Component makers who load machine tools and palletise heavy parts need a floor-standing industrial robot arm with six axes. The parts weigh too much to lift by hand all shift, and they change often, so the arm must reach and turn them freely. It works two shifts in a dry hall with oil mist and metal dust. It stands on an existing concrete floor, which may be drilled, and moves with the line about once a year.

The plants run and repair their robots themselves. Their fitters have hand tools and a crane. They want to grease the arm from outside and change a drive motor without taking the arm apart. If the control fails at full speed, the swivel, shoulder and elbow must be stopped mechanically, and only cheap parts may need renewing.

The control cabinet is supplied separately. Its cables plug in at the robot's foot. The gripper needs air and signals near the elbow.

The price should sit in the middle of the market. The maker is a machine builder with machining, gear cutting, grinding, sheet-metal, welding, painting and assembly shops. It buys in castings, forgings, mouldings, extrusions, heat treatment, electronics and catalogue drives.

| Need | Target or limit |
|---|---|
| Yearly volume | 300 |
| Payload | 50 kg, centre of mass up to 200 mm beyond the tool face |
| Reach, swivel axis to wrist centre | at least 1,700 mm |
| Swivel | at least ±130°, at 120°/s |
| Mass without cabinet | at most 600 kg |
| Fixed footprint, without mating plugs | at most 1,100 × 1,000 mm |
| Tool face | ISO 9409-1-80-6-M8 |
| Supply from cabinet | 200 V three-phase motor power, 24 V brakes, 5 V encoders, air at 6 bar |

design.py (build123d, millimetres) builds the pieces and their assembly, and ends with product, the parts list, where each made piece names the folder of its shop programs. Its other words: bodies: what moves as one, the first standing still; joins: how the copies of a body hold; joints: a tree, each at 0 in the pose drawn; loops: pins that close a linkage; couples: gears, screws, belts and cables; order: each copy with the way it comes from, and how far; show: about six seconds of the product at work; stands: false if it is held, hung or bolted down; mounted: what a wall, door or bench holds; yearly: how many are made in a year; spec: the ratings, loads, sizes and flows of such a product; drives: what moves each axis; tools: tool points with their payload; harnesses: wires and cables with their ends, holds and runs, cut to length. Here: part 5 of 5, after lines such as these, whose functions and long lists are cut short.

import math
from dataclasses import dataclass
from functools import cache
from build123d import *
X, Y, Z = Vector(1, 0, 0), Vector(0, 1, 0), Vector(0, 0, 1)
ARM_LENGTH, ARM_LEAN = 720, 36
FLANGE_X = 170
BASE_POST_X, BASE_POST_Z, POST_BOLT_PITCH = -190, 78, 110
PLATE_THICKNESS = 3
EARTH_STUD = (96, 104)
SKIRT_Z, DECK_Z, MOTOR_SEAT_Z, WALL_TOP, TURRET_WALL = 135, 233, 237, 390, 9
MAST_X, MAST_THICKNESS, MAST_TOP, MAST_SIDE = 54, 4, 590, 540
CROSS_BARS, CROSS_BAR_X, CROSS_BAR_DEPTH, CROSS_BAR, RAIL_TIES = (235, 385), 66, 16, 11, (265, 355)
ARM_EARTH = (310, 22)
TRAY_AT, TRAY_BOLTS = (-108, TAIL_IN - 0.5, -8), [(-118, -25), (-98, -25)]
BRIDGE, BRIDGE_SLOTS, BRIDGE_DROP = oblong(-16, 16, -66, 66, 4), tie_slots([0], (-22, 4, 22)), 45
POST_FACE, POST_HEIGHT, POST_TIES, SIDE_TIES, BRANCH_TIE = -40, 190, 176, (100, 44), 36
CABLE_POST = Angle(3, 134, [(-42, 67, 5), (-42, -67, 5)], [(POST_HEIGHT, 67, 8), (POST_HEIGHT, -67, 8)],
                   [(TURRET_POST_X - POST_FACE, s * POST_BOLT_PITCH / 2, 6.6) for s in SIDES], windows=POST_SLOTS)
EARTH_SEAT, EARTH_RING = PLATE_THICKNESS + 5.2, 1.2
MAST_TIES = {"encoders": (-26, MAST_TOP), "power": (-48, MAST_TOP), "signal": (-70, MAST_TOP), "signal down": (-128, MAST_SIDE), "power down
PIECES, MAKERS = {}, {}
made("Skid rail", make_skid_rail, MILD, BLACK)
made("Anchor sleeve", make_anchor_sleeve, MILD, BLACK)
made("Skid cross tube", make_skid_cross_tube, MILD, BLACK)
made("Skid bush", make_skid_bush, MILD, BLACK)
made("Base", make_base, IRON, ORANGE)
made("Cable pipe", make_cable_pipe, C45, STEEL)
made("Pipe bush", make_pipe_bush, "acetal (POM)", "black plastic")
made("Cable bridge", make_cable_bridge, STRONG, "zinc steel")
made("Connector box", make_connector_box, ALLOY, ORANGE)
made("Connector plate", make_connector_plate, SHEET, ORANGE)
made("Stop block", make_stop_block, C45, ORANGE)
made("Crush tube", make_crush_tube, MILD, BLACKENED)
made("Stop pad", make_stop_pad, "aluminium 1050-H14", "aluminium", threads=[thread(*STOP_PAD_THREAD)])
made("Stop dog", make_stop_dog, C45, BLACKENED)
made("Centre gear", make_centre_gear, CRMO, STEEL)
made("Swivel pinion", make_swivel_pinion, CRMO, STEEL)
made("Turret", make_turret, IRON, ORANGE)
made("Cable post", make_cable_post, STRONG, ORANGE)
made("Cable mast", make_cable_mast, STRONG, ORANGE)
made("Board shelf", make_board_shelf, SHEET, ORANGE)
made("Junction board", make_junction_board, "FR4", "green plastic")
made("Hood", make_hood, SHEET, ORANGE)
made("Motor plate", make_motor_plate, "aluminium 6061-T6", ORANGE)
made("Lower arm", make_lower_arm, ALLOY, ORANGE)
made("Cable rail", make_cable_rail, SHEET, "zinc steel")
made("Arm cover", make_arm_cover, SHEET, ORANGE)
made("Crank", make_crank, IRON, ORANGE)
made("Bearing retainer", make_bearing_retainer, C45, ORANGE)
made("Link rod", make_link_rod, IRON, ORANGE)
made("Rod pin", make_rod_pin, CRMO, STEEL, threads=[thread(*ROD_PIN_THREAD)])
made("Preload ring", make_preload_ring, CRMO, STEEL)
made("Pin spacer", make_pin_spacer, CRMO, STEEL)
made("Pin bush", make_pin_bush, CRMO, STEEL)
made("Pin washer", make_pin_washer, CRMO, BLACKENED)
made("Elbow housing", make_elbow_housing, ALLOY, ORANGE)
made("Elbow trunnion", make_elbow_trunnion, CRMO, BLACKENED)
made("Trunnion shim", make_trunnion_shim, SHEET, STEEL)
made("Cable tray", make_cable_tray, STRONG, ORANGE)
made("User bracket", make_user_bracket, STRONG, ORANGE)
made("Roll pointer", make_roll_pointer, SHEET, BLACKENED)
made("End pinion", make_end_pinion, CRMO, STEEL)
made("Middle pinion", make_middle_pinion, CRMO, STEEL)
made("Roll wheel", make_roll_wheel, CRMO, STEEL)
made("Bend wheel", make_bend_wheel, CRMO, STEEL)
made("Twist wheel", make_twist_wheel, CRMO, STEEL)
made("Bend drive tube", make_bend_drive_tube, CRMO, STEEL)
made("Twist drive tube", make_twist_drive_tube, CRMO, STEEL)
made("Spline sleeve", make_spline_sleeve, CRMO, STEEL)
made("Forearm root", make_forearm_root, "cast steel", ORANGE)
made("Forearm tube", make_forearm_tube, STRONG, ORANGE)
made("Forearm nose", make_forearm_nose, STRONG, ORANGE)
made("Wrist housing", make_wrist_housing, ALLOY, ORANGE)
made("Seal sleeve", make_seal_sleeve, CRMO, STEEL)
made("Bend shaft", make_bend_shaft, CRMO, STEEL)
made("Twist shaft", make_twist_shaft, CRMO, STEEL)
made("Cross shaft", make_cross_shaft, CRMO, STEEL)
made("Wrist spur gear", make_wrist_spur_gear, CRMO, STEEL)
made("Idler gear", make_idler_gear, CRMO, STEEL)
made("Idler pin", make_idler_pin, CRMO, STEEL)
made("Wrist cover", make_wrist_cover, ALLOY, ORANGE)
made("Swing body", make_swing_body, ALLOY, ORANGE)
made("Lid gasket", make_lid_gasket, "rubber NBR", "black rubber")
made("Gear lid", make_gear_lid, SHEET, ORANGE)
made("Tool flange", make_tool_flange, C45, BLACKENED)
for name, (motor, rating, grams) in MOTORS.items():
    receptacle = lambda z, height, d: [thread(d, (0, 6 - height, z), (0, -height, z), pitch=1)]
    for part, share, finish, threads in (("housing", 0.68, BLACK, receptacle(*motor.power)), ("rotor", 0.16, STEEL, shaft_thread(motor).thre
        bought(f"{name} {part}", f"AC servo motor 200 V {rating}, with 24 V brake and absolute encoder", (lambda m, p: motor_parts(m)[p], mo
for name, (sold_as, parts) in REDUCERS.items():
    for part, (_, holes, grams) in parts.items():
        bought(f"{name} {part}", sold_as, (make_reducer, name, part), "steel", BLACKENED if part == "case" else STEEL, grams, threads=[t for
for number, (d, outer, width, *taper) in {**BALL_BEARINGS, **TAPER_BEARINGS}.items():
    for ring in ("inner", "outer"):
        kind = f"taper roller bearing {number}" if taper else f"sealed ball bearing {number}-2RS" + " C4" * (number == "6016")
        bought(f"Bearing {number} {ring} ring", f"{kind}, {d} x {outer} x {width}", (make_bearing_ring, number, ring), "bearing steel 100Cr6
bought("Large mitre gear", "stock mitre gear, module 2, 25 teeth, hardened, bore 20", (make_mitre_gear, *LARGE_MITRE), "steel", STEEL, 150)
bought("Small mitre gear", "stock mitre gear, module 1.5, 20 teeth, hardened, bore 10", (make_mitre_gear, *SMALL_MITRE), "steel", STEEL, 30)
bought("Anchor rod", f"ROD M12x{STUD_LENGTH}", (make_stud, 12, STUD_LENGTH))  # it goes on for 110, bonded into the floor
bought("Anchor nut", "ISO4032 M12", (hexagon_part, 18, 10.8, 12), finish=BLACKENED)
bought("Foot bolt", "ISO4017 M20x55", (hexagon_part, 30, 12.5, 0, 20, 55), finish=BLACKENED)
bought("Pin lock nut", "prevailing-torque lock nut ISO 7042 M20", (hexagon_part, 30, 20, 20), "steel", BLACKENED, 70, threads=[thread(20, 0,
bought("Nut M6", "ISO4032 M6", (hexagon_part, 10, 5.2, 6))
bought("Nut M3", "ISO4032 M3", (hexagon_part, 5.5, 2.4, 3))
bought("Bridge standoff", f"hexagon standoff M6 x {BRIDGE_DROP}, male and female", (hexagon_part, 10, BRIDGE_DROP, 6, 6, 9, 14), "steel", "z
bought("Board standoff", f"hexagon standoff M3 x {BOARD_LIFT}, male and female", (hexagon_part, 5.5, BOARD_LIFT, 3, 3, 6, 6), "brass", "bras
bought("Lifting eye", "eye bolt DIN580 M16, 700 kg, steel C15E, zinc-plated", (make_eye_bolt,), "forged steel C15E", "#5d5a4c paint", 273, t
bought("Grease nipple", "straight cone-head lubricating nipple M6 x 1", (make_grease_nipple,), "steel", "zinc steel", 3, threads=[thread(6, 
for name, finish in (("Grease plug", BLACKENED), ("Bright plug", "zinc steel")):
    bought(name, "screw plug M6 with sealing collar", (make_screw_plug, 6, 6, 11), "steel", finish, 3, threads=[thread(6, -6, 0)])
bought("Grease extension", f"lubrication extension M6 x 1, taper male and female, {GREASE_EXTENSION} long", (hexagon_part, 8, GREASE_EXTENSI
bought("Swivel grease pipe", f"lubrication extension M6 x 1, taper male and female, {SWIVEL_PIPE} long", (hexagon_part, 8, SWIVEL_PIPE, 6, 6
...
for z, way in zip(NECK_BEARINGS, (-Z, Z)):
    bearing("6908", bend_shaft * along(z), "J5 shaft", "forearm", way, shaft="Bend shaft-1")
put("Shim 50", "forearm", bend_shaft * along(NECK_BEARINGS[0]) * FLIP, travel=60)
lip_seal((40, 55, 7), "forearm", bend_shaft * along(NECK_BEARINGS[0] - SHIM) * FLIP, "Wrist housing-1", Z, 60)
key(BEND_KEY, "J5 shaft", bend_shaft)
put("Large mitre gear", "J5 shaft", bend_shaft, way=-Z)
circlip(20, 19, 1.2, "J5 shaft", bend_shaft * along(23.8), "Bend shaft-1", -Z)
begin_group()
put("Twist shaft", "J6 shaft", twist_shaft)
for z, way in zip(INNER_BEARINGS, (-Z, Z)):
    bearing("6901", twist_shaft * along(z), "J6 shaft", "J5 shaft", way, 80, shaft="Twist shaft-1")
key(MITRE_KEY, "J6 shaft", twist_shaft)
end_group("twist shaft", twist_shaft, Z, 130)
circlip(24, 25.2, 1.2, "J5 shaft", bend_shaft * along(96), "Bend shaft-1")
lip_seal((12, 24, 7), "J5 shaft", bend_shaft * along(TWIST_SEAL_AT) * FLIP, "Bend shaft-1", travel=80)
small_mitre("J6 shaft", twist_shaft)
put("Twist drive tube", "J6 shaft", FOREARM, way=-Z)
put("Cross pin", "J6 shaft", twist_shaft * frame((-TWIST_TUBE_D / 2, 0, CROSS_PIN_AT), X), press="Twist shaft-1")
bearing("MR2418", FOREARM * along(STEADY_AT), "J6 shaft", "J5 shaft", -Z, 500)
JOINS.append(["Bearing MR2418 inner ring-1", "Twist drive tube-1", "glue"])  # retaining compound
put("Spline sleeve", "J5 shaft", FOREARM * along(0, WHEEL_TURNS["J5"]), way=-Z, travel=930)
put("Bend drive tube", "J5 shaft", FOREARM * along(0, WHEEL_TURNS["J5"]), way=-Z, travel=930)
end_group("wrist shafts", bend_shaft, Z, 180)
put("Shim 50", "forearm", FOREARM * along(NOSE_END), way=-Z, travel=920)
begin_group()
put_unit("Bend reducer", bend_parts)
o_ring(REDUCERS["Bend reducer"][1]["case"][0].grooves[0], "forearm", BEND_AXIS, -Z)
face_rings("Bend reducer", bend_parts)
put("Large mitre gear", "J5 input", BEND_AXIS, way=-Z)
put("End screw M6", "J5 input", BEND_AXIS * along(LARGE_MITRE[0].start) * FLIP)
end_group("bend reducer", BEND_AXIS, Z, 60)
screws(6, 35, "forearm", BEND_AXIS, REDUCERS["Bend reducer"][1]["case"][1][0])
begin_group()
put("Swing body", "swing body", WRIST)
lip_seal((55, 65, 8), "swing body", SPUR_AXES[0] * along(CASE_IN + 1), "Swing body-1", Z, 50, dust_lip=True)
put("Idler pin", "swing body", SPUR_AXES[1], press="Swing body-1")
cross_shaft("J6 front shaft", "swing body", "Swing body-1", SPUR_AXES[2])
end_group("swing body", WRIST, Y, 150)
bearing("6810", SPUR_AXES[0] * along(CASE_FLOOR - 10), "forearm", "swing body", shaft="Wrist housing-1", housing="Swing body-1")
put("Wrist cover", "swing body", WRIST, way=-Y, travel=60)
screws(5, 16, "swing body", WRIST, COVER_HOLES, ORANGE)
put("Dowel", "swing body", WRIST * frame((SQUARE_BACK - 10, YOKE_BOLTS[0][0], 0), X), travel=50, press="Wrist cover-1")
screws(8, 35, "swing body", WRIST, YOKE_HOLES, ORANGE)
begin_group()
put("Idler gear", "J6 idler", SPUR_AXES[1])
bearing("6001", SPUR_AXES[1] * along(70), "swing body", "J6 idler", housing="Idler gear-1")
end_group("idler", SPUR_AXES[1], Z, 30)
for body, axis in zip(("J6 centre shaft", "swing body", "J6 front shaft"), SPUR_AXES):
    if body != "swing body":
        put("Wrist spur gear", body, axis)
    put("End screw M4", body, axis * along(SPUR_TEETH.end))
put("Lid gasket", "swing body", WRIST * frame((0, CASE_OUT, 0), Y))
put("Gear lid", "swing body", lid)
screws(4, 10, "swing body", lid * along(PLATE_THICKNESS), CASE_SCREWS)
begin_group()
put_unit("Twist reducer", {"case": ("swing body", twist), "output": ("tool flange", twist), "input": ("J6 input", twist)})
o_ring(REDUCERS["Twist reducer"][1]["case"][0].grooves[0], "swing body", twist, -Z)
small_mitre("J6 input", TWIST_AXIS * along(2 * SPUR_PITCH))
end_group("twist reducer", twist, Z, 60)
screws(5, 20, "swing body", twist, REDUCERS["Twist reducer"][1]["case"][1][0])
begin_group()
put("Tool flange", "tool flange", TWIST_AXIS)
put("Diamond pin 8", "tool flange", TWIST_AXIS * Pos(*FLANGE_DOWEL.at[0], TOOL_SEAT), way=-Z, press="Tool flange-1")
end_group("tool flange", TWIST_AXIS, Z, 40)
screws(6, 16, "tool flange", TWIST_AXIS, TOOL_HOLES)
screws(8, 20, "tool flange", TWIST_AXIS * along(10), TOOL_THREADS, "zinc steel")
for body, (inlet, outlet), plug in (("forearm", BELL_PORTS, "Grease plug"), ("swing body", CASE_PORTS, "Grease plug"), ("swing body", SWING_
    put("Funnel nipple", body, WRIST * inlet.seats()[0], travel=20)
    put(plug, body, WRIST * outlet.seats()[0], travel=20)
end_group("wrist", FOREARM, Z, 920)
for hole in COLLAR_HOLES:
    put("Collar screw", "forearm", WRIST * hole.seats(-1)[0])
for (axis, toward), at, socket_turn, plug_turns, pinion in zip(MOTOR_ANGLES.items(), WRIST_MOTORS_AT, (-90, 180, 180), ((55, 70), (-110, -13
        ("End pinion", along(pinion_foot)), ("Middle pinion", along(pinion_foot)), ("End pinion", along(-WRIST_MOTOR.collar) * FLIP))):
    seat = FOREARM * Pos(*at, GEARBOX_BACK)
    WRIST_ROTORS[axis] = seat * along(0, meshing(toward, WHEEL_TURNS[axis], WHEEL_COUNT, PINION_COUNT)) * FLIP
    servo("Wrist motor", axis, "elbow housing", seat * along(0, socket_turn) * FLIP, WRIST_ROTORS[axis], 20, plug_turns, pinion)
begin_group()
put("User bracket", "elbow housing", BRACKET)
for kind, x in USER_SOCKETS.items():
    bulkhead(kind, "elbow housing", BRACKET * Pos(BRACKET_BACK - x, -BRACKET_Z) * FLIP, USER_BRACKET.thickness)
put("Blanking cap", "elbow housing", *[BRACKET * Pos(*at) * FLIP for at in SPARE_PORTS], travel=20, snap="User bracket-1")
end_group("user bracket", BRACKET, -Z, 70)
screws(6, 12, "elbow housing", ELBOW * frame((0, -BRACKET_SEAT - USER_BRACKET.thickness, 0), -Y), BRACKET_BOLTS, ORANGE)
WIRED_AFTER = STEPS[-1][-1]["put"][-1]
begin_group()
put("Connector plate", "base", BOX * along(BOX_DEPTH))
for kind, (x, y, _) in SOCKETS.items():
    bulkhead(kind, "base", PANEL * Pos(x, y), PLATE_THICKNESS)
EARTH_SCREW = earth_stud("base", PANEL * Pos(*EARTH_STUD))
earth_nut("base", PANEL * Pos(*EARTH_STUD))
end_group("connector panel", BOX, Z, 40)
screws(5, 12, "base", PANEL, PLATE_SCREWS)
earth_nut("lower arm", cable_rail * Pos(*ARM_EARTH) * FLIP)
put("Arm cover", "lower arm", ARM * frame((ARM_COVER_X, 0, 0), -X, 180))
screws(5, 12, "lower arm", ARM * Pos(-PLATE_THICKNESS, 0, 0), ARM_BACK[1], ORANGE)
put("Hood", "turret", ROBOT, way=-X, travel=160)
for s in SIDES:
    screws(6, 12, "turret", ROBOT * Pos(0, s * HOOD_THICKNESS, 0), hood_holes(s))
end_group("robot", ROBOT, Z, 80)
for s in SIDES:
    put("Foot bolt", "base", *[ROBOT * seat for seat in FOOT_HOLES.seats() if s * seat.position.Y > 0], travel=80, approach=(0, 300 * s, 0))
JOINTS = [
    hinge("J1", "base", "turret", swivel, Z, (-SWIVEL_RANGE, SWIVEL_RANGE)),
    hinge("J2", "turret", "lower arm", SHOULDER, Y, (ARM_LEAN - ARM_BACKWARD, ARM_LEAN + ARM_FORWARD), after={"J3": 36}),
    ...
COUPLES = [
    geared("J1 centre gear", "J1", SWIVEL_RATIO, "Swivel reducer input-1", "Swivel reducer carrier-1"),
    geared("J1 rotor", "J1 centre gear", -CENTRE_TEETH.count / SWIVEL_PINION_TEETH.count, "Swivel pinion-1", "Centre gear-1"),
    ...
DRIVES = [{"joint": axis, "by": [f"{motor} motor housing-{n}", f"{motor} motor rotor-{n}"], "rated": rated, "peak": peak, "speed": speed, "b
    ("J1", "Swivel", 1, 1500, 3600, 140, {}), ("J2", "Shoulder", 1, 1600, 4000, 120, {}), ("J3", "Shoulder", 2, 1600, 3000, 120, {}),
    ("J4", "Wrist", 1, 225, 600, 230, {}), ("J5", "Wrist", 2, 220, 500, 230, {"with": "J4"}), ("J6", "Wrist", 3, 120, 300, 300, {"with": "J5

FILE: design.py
# ================================================================ wiring
# The cabinet holds six amplifiers, the brake and encoder supplies and the stop circuit, which cuts motor power and lets the brakes close.
#   200 V three-phase, an amplifier for each motor: J1 14 A, J2 and J3 13 A, J4 to J6 6 A     power socket, harness "Power"
#   24 V, a switched output for each brake: J1 to J3 1 A, J4 to J6 0.4 A                      power socket, harness "Power"
#   5 V 1 A and six serial pairs for the encoders, fused on the junction board                signal socket, harnesses "Signal trunk" and "Encoders"
#   3.6 V from the backup battery, which keeps the turn counts                                harnesses "Battery" and "Encoders"
#   24 V 1 A, six signals and air at 6 bar for the tool                                       tool and air sockets, harness "Power"
# Earth goes to each motor, and to a bare stud on the connector plate and in the lower arm; the other castings are screwed to these on bare faces. The site's earth goes to the terminal on the base.
# Every signal runs under a screen, which has a pin of its own at each plug and is earthed in the cabinet. Outside the castings the motor wires lie in closed conduit or sleeve.
# From the bridge under the base to the mast the wires lie loose and greased, with no braid or tie, so that each twists by itself. The 0.51 m above the pipe's foot take J1's turn:
# 295 degrees a metre, where the air hose bears 300, the screened cables 410 and the motor wires over 500.
AXES = [drive["joint"] for drive in DRIVES]
MOTOR_AMPS = dict(zip(AXES, (14, 13, 13, 6, 6, 6)))
TRUNK_PAIRS = [("+5V", "0V"), *[(f"SD{axis[1]}+", f"SD{axis[1]}-") for axis in AXES], *[("SCREEN", "SCREEN")] * 3]
TRUNK_NETS = [pair[row] for row in range(2) for pair in TRUNK_PAIRS]
TOOL_NETS = ["TOOL 24V", "TOOL 0V", *[f"TOOL IO{k}" for k in range(1, 7)]]
CORE_COLOURS = ["white", "brown", "green", "yellow", "grey", "pink"]  # DIN 47100


def encoder_pins(axis):
    """Nets and pins of one encoder on its 2 x 12 socket, where the two wires of a pair face each other. The last pin is spare."""
    column = AXES.index(axis) % 3 * 4
    pairs = (("ENC5V", "0V"), (f"SD{axis[1]}+", f"SD{axis[1]}-"), ("VBAT", "0V"), ("SCREEN", "SCREEN"))
    return [(net, column + k + 1 + 12 * row) for k, pair in enumerate(pairs) for row, net in enumerate(pair)]


def screened(kind, d, start, end, cores):
    """A cable whose cores are (net, pin, pin, amps); the last is the drain wire of its screen."""
    colours = [*CORE_COLOURS[:len(cores) - 1], "screen"]
    return {"kind": kind, "d": d, "from": start, "to": end, "cores": [[net, str(a), str(b), colour, amps] for (net, a, b, amps), colour in zip(cores, colours)]}


def trunk_pair(axis):
    screens = [pin for pin, net in enumerate(TRUNK_NETS, 1) if net == "SCREEN"]
    pins = [*(TRUNK_NETS.index(f"SD{axis[1]}{sign}") + 1 for sign in "+-"), screens[AXES.index(axis)]]
    return screened("2x0.14 screened robot cable, twisted pair", 4, "socket", "board", [(TRUNK_NETS[pin - 1], pin, pin, 0.02) for pin in pins])


def encoder_cable(axis):
    cores = [(net, pin, n, 0.15 if n < 3 else 0.02) for n, (net, pin) in enumerate(encoder_pins(axis)[:-1], 1)]
    return screened("6x0.2 screened robot cable, twisted pairs", 5.8, "main" if axis in AXES[:3] else "wrist", axis, cores)


def tool_cable(half):
    nets = [*TOOL_NETS[4 * half:4 * half + 4], "TOOL SCREEN"]
    return screened("4x0.14 screened robot cable", 4.4, "tool in", "tool out", [(net, pin, pin, 1 if net.endswith("V") else 0.1) for pin, net in enumerate(nets, 5 * half + 1)])


def tie(holder, place, at, way):
    return {"tie": holder, "at": point(place, *at), "along": heading(place, way)}


def led(place, *spots):
    return [list(point(place, *at)) for at in spots]


def socket_end(kind, number, panel, by):
    place = PLACES[f"{kind} socket"][number - 1]
    return {"on": panel, "drawn": f"{kind} socket-{number}", "by": by, "at": point(place, 0, 0, -14), "out": heading(place, -Z)}


def air_end(number):
    place = PLACES["Air socket"][number - 1]
    return {"on": f"Air socket-{number}", "by": "fitting", "at": point(place, 0, 0, -14), "out": heading(place, -Z)}


def mast_tie(name, radius, way=Z):
    return tie("Cable mast-1", ROBOT, (MAST_X - radius, *MAST_TIES[name]), way)


def swivel_ties(name, radius, y, down_radius):
    return {"bridge": tie("Cable bridge-1", ROBOT, (BASE_POST_X, y, BASE_POST_Z - BRIDGE_DROP + radius), X), "mast": mast_tie(name, radius), "down": mast_tie(f"{name} down", down_radius, -Z)}


def arm_ties(radius, arm_y, elbow_y):
    return {**{name: tie("Cable rail-1", ARM, (CROSS_BAR_X - PLATE_THICKNESS - radius, arm_y, z), Z) for name, z in zip(("lower rail", "upper rail"), RAIL_TIES)},
            "elbow": tie("Cable tray-1", ELBOW, (TRAY_AT[0], elbow_y, TRAY_AT[2] + radius), -X)}


def sleeved(*via, cover="braid"):
    return {"via": list(via), "cover": cover}


def motor_wires(axis):
    large, first = MOTOR_AMPS[axis] > 10, 6 * AXES.index(axis)
    phase, brake = ("4 mm2", 1) if large else ("1 mm2", 0.4)
    cores = [("U", phase, "red", MOTOR_AMPS[axis]), ("V", phase, "white", MOTOR_AMPS[axis]), ("W", phase, "black", MOTOR_AMPS[axis]), ("PE", phase, "green-yellow", 0), ("BRAKE+", "0.5 mm2", "yellow", brake), ("BRAKE-", "0.5 mm2", "blue", brake)]
    return [[net if net == "PE" else f"{axis} {net}", f"socket.{first + k}", f"{axis}.{k}", f"{size} {colour} PTFE flex 600 V", amps] for k, (net, size, colour, amps) in enumerate(cores, 1)]


POST_BACK = POST_FACE - CABLE_POST.thickness
HARNESSES = [
    {"name": "Power", "after": WIRED_AFTER,
     "ends": {"socket": socket_end("Power", 1, "Connector plate-1", "M40 38"), **{axis: OUTLETS[axis, "power"] for axis in AXES},
              "earth": {"on": EARTH_SCREW, "by": "ring M6", "at": point(PANEL, *EARTH_STUD, -EARTH_SEAT), "out": (0, 0, -1), "row": (1, 0, 0)},
              "arm earth": {"on": ARM_EARTH_SCREW, "by": "ring M6", "at": point(cable_rail, *ARM_EARTH, EARTH_SEAT), "out": heading(ARM, -Z), "row": heading(cable_rail)},
              "tool in": socket_end("Tool", 2, "Connector plate-1", "M12 12"), "tool out": socket_end("Tool", 1, "User bracket-1", "M12 12"), "air in": air_end(2), "air out": air_end(1)},
     "holds": {**swivel_ties("power", 10.5, -9, 8.5), **arm_ties(8, -25, -13.5), "side": tie("Cable post-1", ROBOT, (POST_FACE + 7.5, BRANCH_TIE, MOTOR_SEAT_Z + POST_TIES), -Z)},
     "runs": [sleeved("socket", 300, "bridge"), ["earth", 370, *led(ROBOT, (-430, -88, 48), (-330, -50, 42)), "bridge"], ["tool in", 320, "bridge"], ["air in", 320, "bridge"],
              ["bridge", 740, *led(ROBOT, (-80, -8, 30), (0, -6, 100), (6, 2, 240), (20, -14, 420)), "mast"],
              sleeved("mast", 210, *led(ROBOT, (52, -96, 640)), "down", cover="sleeve"),
              sleeved("down", 315, *led(ROBOT, (20, -125, 465), (-28, -60, 455), (-34, 0, 468)), "side", cover="sleeve"), sleeved("side", 215, "J1", cover="conduit 10"),
              sleeved("down", 400, *led(ROBOT, (60, -140, 470), (110, -165, 430), (126, -218, 423), (160, -300, 425)), "J2", cover="conduit 10"),
              sleeved("side", 505, *led(ROBOT, (-15, 95, 350), (90, 175, 410), (126, 218, 423), (160, 300, 425)), "J3", cover="conduit 10"),
              sleeved("mast", 685, *led(ROBOT, (85, -48, 635), (140, -46, 580), (210, -42, 550)), *led(ARM, (10, -42, 30), (50, -36, 140)), "lower rail", cover="sleeve"),
              sleeved("lower rail", 90, "upper rail"), ["lower rail", 195, *led(ARM, (35, -10, 310), (25, 15, 280), (45, 22, 255)), "arm earth"],
              sleeved("upper rail", 480, *led(ARM, (30, -14, 590), (0, -13, 700)), "elbow", cover="sleeve"),
              sleeved("elbow", 335, *led(ELBOW, (-225, -4, 45), (-268, 35, 100), (-248, 59, 156)), "J4", cover="sleeve"), sleeved("elbow", 95, "J5", cover="sleeve"), sleeved("elbow", 110, "J6", cover="sleeve"),
              ["elbow", 68, "tool out"], ["elbow", 110, "air out"]],
     "wires": [wire for axis in AXES for wire in motor_wires(axis)] + [["PE", "socket.37", "earth.1", "4 mm2 green-yellow flex"], ["PE", "socket.38", "arm earth.1", "2.5 mm2 green-yellow PTFE flex"]],
     "cables": [tool_cable(0), tool_cable(1), {"kind": "black PU hose 6x4", "d": 6, "from": "air in", "to": "air out"}]},
    {"name": "Signal trunk", "after": WIRED_AFTER,
     "ends": {"socket": socket_end("Signal", 1, "Connector plate-1", "M23 20"), "board": {"board": "Junction board-1", "ref": "J1"}},
     "holds": swivel_ties("signal", 6.5, 13, 6.5),
     "runs": [sleeved("socket", 300, "bridge"), ["bridge", 742, *led(ROBOT, (-80, 13, 26), (-4, 14, 100), (-14, 0, 240), (-2, -34, 420)), "mast"],
              sleeved("mast", 155, *led(ROBOT, (48, -99, 620)), "down"), sleeved("down", 590, *led(ROBOT, (30, -108, 440), (-60, -90, 400), (-150, -10, 370), (-225, 20, 305), (-290, 12, 260)), "board")],
     "wires": [[net, f"socket.{pin}", f"board.{pin}", f"0.5 mm2 {colour} PTFE flex", 1] for net, colour in zip(TRUNK_PAIRS[0], ("red", "black")) for pin in [TRUNK_NETS.index(net) + 1]],
     "cables": [trunk_pair(axis) for axis in AXES]},
    {"name": "Encoders", "after": WIRED_AFTER,
     "ends": {"main": {"board": "Junction board-1", "ref": "J2", "keyed": "white housing"}, "wrist": {"board": "Junction board-1", "ref": "J3", "keyed": "black housing"}, **{axis: OUTLETS[axis, "signal"] for axis in AXES}},
     "holds": {"post": tie("Cable post-1", ROBOT, (POST_BACK - 7, 0, MOTOR_SEAT_Z + POST_TIES), Z), "mast": mast_tie("encoders", 7), **arm_ties(7, -4.5, 2.5),
               **{name: tie("Cable post-1", ROBOT, (POST_BACK - radius, s * SIDE_TIES[1], MOTOR_SEAT_Z + SIDE_TIES[0]), Y * s) for name, s, radius in (("right", -1, 3.5), ("left", 1, 6))}},
     "runs": [["main", 345, *led(ROBOT, (-290, -30, 260), (-225, -15, 320), (-110, -15, 335)), "left"], ["main", 355, *led(ROBOT, (-290, -30, 260), (-225, -5, 305), (-110, 10, 320)), "right"],
              sleeved("wrist", 400, *led(ROBOT, (-290, -65, 260), (-225, -45, 310), (-100, -10, 310)), "post"),
              ["left", 190, *led(ROBOT, (-20, 95, 365)), "J1"],
              ["right", 565, *led(ROBOT, (-10, -120, 360), (95, -165, 412), (114, -218, 423), (140, -360, 470)), "J2"],
              ["left", 570, *led(ROBOT, (-10, 130, 365), (95, 170, 412), (114, 218, 423), (140, 360, 470)), "J3"],
              sleeved("post", 225, *led(ROBOT, (-30, -18, 490), (25, -18, 530)), "mast"), sleeved("mast", 670, *led(ROBOT, (95, -26, 645), (150, -24, 590), (215, -22, 550)), *led(ARM, (10, -22, 30), (52, -12, 140)), "lower rail"),
              sleeved("lower rail", 90, "upper rail"),
              sleeved("upper rail", 485, *led(ARM, (30, 8, 590), (0, 9, 700)), "elbow"),
              ["elbow", 355, *led(ELBOW, (-240, 8, 38), (-295, 40, 105), (-285, 59, 170)), "J4"], ["elbow", 140, "J5"], ["elbow", 135, "J6"]],
     "cables": [encoder_cable(axis) for axis in AXES]},
    {"name": "Battery", "after": WIRED_AFTER,
     "ends": {"pack": {"on": "Backup battery-1", "by": "lead", "at": point(battery, 0, -16, 24), "out": (0, -1, 0), "row": (1, 0, 0), "pitch": 2}, "board": {"board": "Junction board-1", "ref": "J4"}},
     "runs": [{"via": ["pack", 70, "board"], "cover": "twisted"}],
     "wires": [["BATT1", "pack.1", "board.1", "AWG24 red", 0.001], ["0V", "pack.2", "board.2", "AWG24 black", 0.001]]}]

def copies(piece):
    maker, *sizes = MAKERS[piece]
    shape = maker(*sizes)
    return [place * shape for place in PLACES[piece]]


if __name__ == "__main__":
    assembly = Compound(children=[
        *copies("Skid rail"),  # Skid rail
        *copies("Anchor sleeve"),  # Anchor sleeve
        *copies("Skid cross tube"),  # Skid cross tube
        *copies("Skid bush"),  # Skid bush
        *copies("Base"),  # Base
        *copies("Cable pipe"),  # Cable pipe
        *copies("Pipe bush"),  # Pipe bush
        *copies("Cable bridge"),  # Cable bridge
        *copies("Connector box"),  # Connector box
        *copies("Connector plate"),  # Connector plate
        *copies("Stop block"),  # Stop block
        *copies("Crush tube"),  # Crush tube
        *copies("Stop pad"),  # Stop pad
        *copies("Stop dog"),  # Stop dog
        *copies("Centre gear"),  # Centre gear
        *copies("Swivel pinion"),  # Swivel pinion
        *copies("Turret"),  # Turret
        *copies("Cable post"),  # Cable post
        *copies("Cable mast"),  # Cable mast
        *copies("Board shelf"),  # Board shelf
        *copies("Junction board"),  # Junction board
        *copies("Hood"),  # Hood
        *copies("Motor plate"),  # Motor plate
        *copies("Lower arm"),  # Lower arm
        *copies("Cable rail"),  # Cable rail
        *copies("Arm cover"),  # Arm cover
        *copies("Crank"),  # Crank
        *copies("Bearing retainer"),  # Bearing retainer
        *copies("Link rod"),  # Link rod
        *copies("Rod pin"),  # Rod pin
        *copies("Preload ring"),  # Preload ring
        *copies("Pin spacer"),  # Pin spacer
        *copies("Pin bush"),  # Pin bush
        *copies("Pin washer"),  # Pin washer
        *copies("Elbow housing"),  # Elbow housing
        *copies("Elbow trunnion"),  # Elbow trunnion
        *copies("Trunnion shim"),  # Trunnion shim
        *copies("Cable tray"),  # Cable tray
        *copies("User bracket"),  # User bracket
        *copies("Roll pointer"),  # Roll pointer
        *copies("End pinion"),  # End pinion
        *copies("Middle pinion"),  # Middle pinion
        *copies("Roll wheel"),  # Roll wheel
        *copies("Bend wheel"),  # Bend wheel
        *copies("Twist wheel"),  # Twist wheel
        *copies("Bend drive tube"),  # Bend drive tube
        *copies("Twist drive tube"),  # Twist drive tube
        *copies("Spline sleeve"),  # Spline sleeve
        *copies("Forearm root"),  # Forearm root
        *copies("Forearm tube"),  # Forearm tube
        *copies("Forearm nose"),  # Forearm nose
        *copies("Wrist housing"),  # Wrist housing
        *copies("Seal sleeve"),  # Seal sleeve
        *copies("Bend shaft"),  # Bend shaft
        *copies("Twist shaft"),  # Twist shaft
        *copies("Cross shaft"),  # Cross shaft
        *copies("Wrist spur gear"),  # Wrist spur gear
        *copies("Idler gear"),  # Idler gear
        *copies("Idler pin"),  # Idler pin
        *copies("Wrist cover"),  # Wrist cover
        *copies("Swing body"),  # Swing body
        *copies("Lid gasket"),  # Lid gasket
        *copies("Gear lid"),  # Gear lid
        *copies("Tool flange"),  # Tool flange
        *copies("Swivel motor housing"),  # Swivel motor housing
        *copies("Swivel motor rotor"),  # Swivel motor rotor
        *copies("Swivel motor brake"),  # Swivel motor brake
        *copies("Swivel motor encoder"),  # Swivel motor encoder
        *copies("Shoulder motor housing"),  # Shoulder motor housing
        *copies("Shoulder motor rotor"),  # Shoulder motor rotor
        *copies("Shoulder motor brake"),  # Shoulder motor brake
        *copies("Shoulder motor encoder"),  # Shoulder motor encoder
        *copies("Wrist motor housing"),  # Wrist motor housing
        *copies("Wrist motor rotor"),  # Wrist motor rotor
        *copies("Wrist motor brake"),  # Wrist motor brake
        *copies("Wrist motor encoder"),  # Wrist motor encoder
        *copies("Swivel reducer case"),  # Swivel reducer case
        *copies("Swivel reducer carrier"),  # Swivel reducer carrier
        *copies("Swivel reducer input"),  # Swivel reducer input
        *copies("Shoulder reducer case"),  # Shoulder reducer case
        *copies("Shoulder reducer carrier"),  # Shoulder reducer carrier
        *copies("Shoulder reducer input"),  # Shoulder reducer input
        *copies("Roll reducer case"),  # Roll reducer case
        *copies("Roll reducer output"),  # Roll reducer output
        *copies("Roll reducer input"),  # Roll reducer input
        *copies("Bend reducer case"),  # Bend reducer case
        *copies("Bend reducer output"),  # Bend reducer output
        *copies("Bend reducer input"),  # Bend reducer input
        *copies("Twist reducer case"),  # Twist reducer case
        *copies("Twist reducer output"),  # Twist reducer output
        *copies("Twist reducer input"),  # Twist reducer input
        *copies("Bearing 6016 inner ring"),  # Bearing 6016 inner ring
        *copies("Bearing 6016 outer ring"),  # Bearing 6016 outer ring
        *copies("Bearing 6812 inner ring"),  # Bearing 6812 inner ring
        *copies("Bearing 6812 outer ring"),  # Bearing 6812 outer ring
        *copies("Bearing 6810 inner ring"),  # Bearing 6810 inner ring
        *copies("Bearing 6810 outer ring"),  # Bearing 6810 outer ring
        *copies("Bearing 6908 inner ring"),  # Bearing 6908 inner ring
        *copies("Bearing 6908 outer ring"),  # Bearing 6908 outer ring
        *copies("Bearing 6808 inner ring"),  # Bearing 6808 inner ring
        *copies("Bearing 6808 outer ring"),  # Bearing 6808 outer ring
        *copies("Bearing 6805 inner ring"),  # Bearing 6805 inner ring
        *copies("Bearing 6805 outer ring"),  # Bearing 6805 outer ring
        *copies("Bearing 6003 inner ring"),  # Bearing 6003 inner ring
        *copies("Bearing 6003 outer ring"),  # Bearing 6003 outer ring
        *copies("Bearing 6001 inner ring"),  # Bearing 6001 inner ring
        *copies("Bearing 6001 outer ring"),  # Bearing 6001 outer ring
        *copies("Bearing 6901 inner ring"),  # Bearing 6901 inner ring
        *copies("Bearing 6901 outer ring"),  # Bearing 6901 outer ring
        *copies("Bearing MR2418 inner ring"),  # Bearing MR2418 inner ring
        *copies("Bearing MR2418 outer ring"),  # Bearing MR2418 outer ring
        *copies("Bearing 32008 inner ring"),  # Bearing 32008 inner ring
        *copies("Bearing 32008 outer ring"),  # Bearing 32008 outer ring
        *copies("Bearing 32006 inner ring"),  # Bearing 32006 inner ring
        *copies("Bearing 32006 outer ring"),  # Bearing 32006 outer ring
        *copies("Large mitre gear"),  # Large mitre gear
        *copies("Small mitre gear"),  # Small mitre gear
        *copies("Anchor rod"),  # Anchor rod
        *copies("Anchor nut"),  # Anchor nut
        *copies("Foot bolt"),  # Foot bolt
        *copies("Pin lock nut"),  # Pin lock nut
        *copies("Nut M6"),  # Nut M6
        *copies("Nut M3"),  # Nut M3
        *copies("Bridge standoff"),  # Bridge standoff
        *copies("Board standoff"),  # Board standoff
        *copies("Lifting eye"),  # Lifting eye
        *copies("Grease nipple"),  # Grease nipple
        *copies("Grease plug"),  # Grease plug
        *copies("Bright plug"),  # Bright plug
        *copies("Grease extension"),  # Grease extension
        *copies("Swivel grease pipe"),  # Swivel grease pipe
        *copies("Funnel nipple"),  # Funnel nipple
        *copies("Flush plug"),  # Flush plug
        *copies("Shim 50"),  # Shim 50
        *copies("Toothed washer M6"),  # Toothed washer M6
        *copies("Toothed washer M8"),  # Toothed washer M8
        *copies("Plate washer"),  # Plate washer
        *copies("Port plug"),  # Port plug
        *copies("Buffer"),  # Buffer
        *copies("Grommet"),  # Grommet
        *copies("Blanking cap"),  # Blanking cap
        *copies("Rod eye cap"),  # Rod eye cap
        *copies("Backup battery"),  # Backup battery
        *copies("Collar screw"),  # Collar screw
        *copies("Dowel"),  # Dowel
        *copies("Cross pin"),  # Cross pin
        *copies("Hardened dowel"),  # Hardened dowel
        *copies("Diamond pin 8"),  # Diamond pin 8
        *copies("Diamond pin 10"),  # Diamond pin 10
        *copies("End screw M4"),  # End screw M4
        *copies("End screw M6"),  # End screw M6
        *copies("End screw M8"),  # End screw M8
        *copies("Elbow plug 32"),  # Elbow plug 32
        *copies("Elbow plug 24"),  # Elbow plug 24
        *copies("Elbow plug 14"),  # Elbow plug 14
        *copies("Power socket"),  # Power socket
        *copies("Power socket nut"),  # Power socket nut
        *copies("Signal socket"),  # Signal socket
        *copies("Signal socket nut"),  # Signal socket nut
        *copies("Tool socket"),  # Tool socket
        *copies("Tool socket nut"),  # Tool socket nut
        *copies("Air socket"),  # Air socket
        *copies("Air socket nut"),  # Air socket nut
        *copies("O ring 70.8x2"),  # O ring 70.8x2
        *copies("Screw M6x12"),  # Screw M6x12
        *copies("Bright screw M8x12"),  # Bright screw M8x12
        *copies("Screw M8x20"),  # Screw M8x20
        *copies("Screw M12x45"),  # Screw M12x45
        *copies("O ring 291.2x3"),  # O ring 291.2x3
        *copies("O ring 225x3"),  # O ring 225x3
        *copies("Screw M12x70"),  # Screw M12x70
        *copies("Screw M6x20"),  # Screw M6x20
        *copies("Lip seal 70x90x10"),  # Lip seal 70x90x10
        *copies("Screw M12x90"),  # Screw M12x90
        *copies("O ring 111.1x2"),  # O ring 111.1x2
        *copies("Screw M12x30"),  # Screw M12x30
        *copies("Screw M6x10"),  # Screw M6x10
        *copies("Screw M16x60"),  # Screw M16x60
        *copies("Screw M3x6"),  # Screw M3x6
        *copies("Screw M3x8"),  # Screw M3x8
        *copies("Bright screw M6x20"),  # Bright screw M6x20
        *copies("Screw M5x12"),  # Screw M5x12
        *copies("Painted screw M6x20"),  # Painted screw M6x20
        *copies("O ring 199.2x3"),  # O ring 199.2x3
        *copies("O ring 90x2"),  # O ring 90x2
        *copies("O ring 137x2"),  # O ring 137x2
        *copies("Screw M12x100"),  # Screw M12x100
        *copies("Screw M10x90"),  # Screw M10x90
        *copies("Screw M12x35"),  # Screw M12x35
        *copies("Lip seal 50x68x8"),  # Lip seal 50x68x8
        *copies("Snap ring 52"),  # Snap ring 52
        *copies("Snap ring 37"),  # Snap ring 37
        *copies("Key 14x6x28"),  # Key 14x6x28
        *copies("O ring 126.8x2"),  # O ring 126.8x2
        *copies("Screw M8x65"),  # Screw M8x65
        *copies("Circlip 45 external"),  # Circlip 45 external
        *copies("Screw M4x10"),  # Screw M4x10
        *copies("Screw M6x16"),  # Screw M6x16
        *copies("Lip seal 40x55x7"),  # Lip seal 40x55x7
        *copies("Painted screw M8x30"),  # Painted screw M8x30
        *copies("Key 10x8x32"),  # Key 10x8x32
        *copies("Key 3x3x8"),  # Key 3x3x8
        *copies("Key 4x4x12"),  # Key 4x4x12
        *copies("Circlip 35 internal"),  # Circlip 35 internal
        *copies("Key 6x4x12"),  # Key 6x4x12
        *copies("Circlip 20 external"),  # Circlip 20 external
        *copies("Circlip 24 internal"),  # Circlip 24 internal
        *copies("Lip seal 12x24x7"),  # Lip seal 12x24x7
        *copies("O ring 66.8x2"),  # O ring 66.8x2
        *copies("O ring 124x2"),  # O ring 124x2
        *copies("Screw M6x35"),  # Screw M6x35
        *copies("Lip seal 55x65x8"),  # Lip seal 55x65x8
        *copies("Painted screw M5x16"),  # Painted screw M5x16
        *copies("Painted screw M8x35"),  # Painted screw M8x35
        *copies("O ring 86.8x2"),  # O ring 86.8x2
        *copies("Screw M5x20"),  # Screw M5x20
        *copies("Bright screw M8x20"),  # Bright screw M8x20
        *copies("Painted screw M6x12"),  # Painted screw M6x12
        *copies("Painted screw M5x12"),  # Painted screw M5x12
    ])

product = {
    "name": "Six-axis parallel-link industrial robot, 50 kg",
    "yearly": 300,
    "pieces": PIECES,
    "bodies": BODIES,
    "joins": JOINS,
    "joints": JOINTS,
    "loops": [{"between": ["link rod", "elbow housing"], "at": point(ROD, ARM_LENGTH, 0, 0), "axis": (0, 1, 0)}],
    "couples": COUPLES,
    "drives": DRIVES,
    "tools": [{"on": "Tool flange-1", "at": point(WRIST, FLANGE_X, 0, 0), "payload_kg": 50}],
    "harnesses": HARNESSES,
    "order": STEPS[0],
    "show": [{"move": {"J1": -75, "J2": 40, "J3": 14, "J6": -90}, "seconds": 1},
             {"move": {"J2": 66, "J3": 36, "J5": 60}, "seconds": 0.6},
             {"move": {"J1": -40, "J2": 30, "J3": 6, "J4": 90, "J5": 45, "J6": 0}, "seconds": 1},
             {"move": {"J1": 45, "J2": 30, "J3": -6, "J4": -90, "J5": 45, "J6": 120}, "seconds": 1.3},
             {"move": {"J1": 80, "J2": 76, "J3": 46, "J4": 0, "J5": 50, "J6": 270}, "seconds": 1.1},
             {"move": {"J1": 0, "J2": 0, "J3": 0, "J4": 0, "J5": 0, "J6": 0}, "seconds": 1.5}],
    "stands": False,
    "mounted": ["Skid rail-1", "Skid rail-2", *[f"Anchor rod-{k}" for k in range(1, 7)]],
    "spec": {"grams": 438000, "volts": 200, "loads": [{"on": "Tool flange-1", "newtons": 490, "way": (0, 0, -1), "at": point(WRIST, FLANGE_X, 0, 0)}], "mates": [["Tool flange-1", "PCD 80"]]},
}
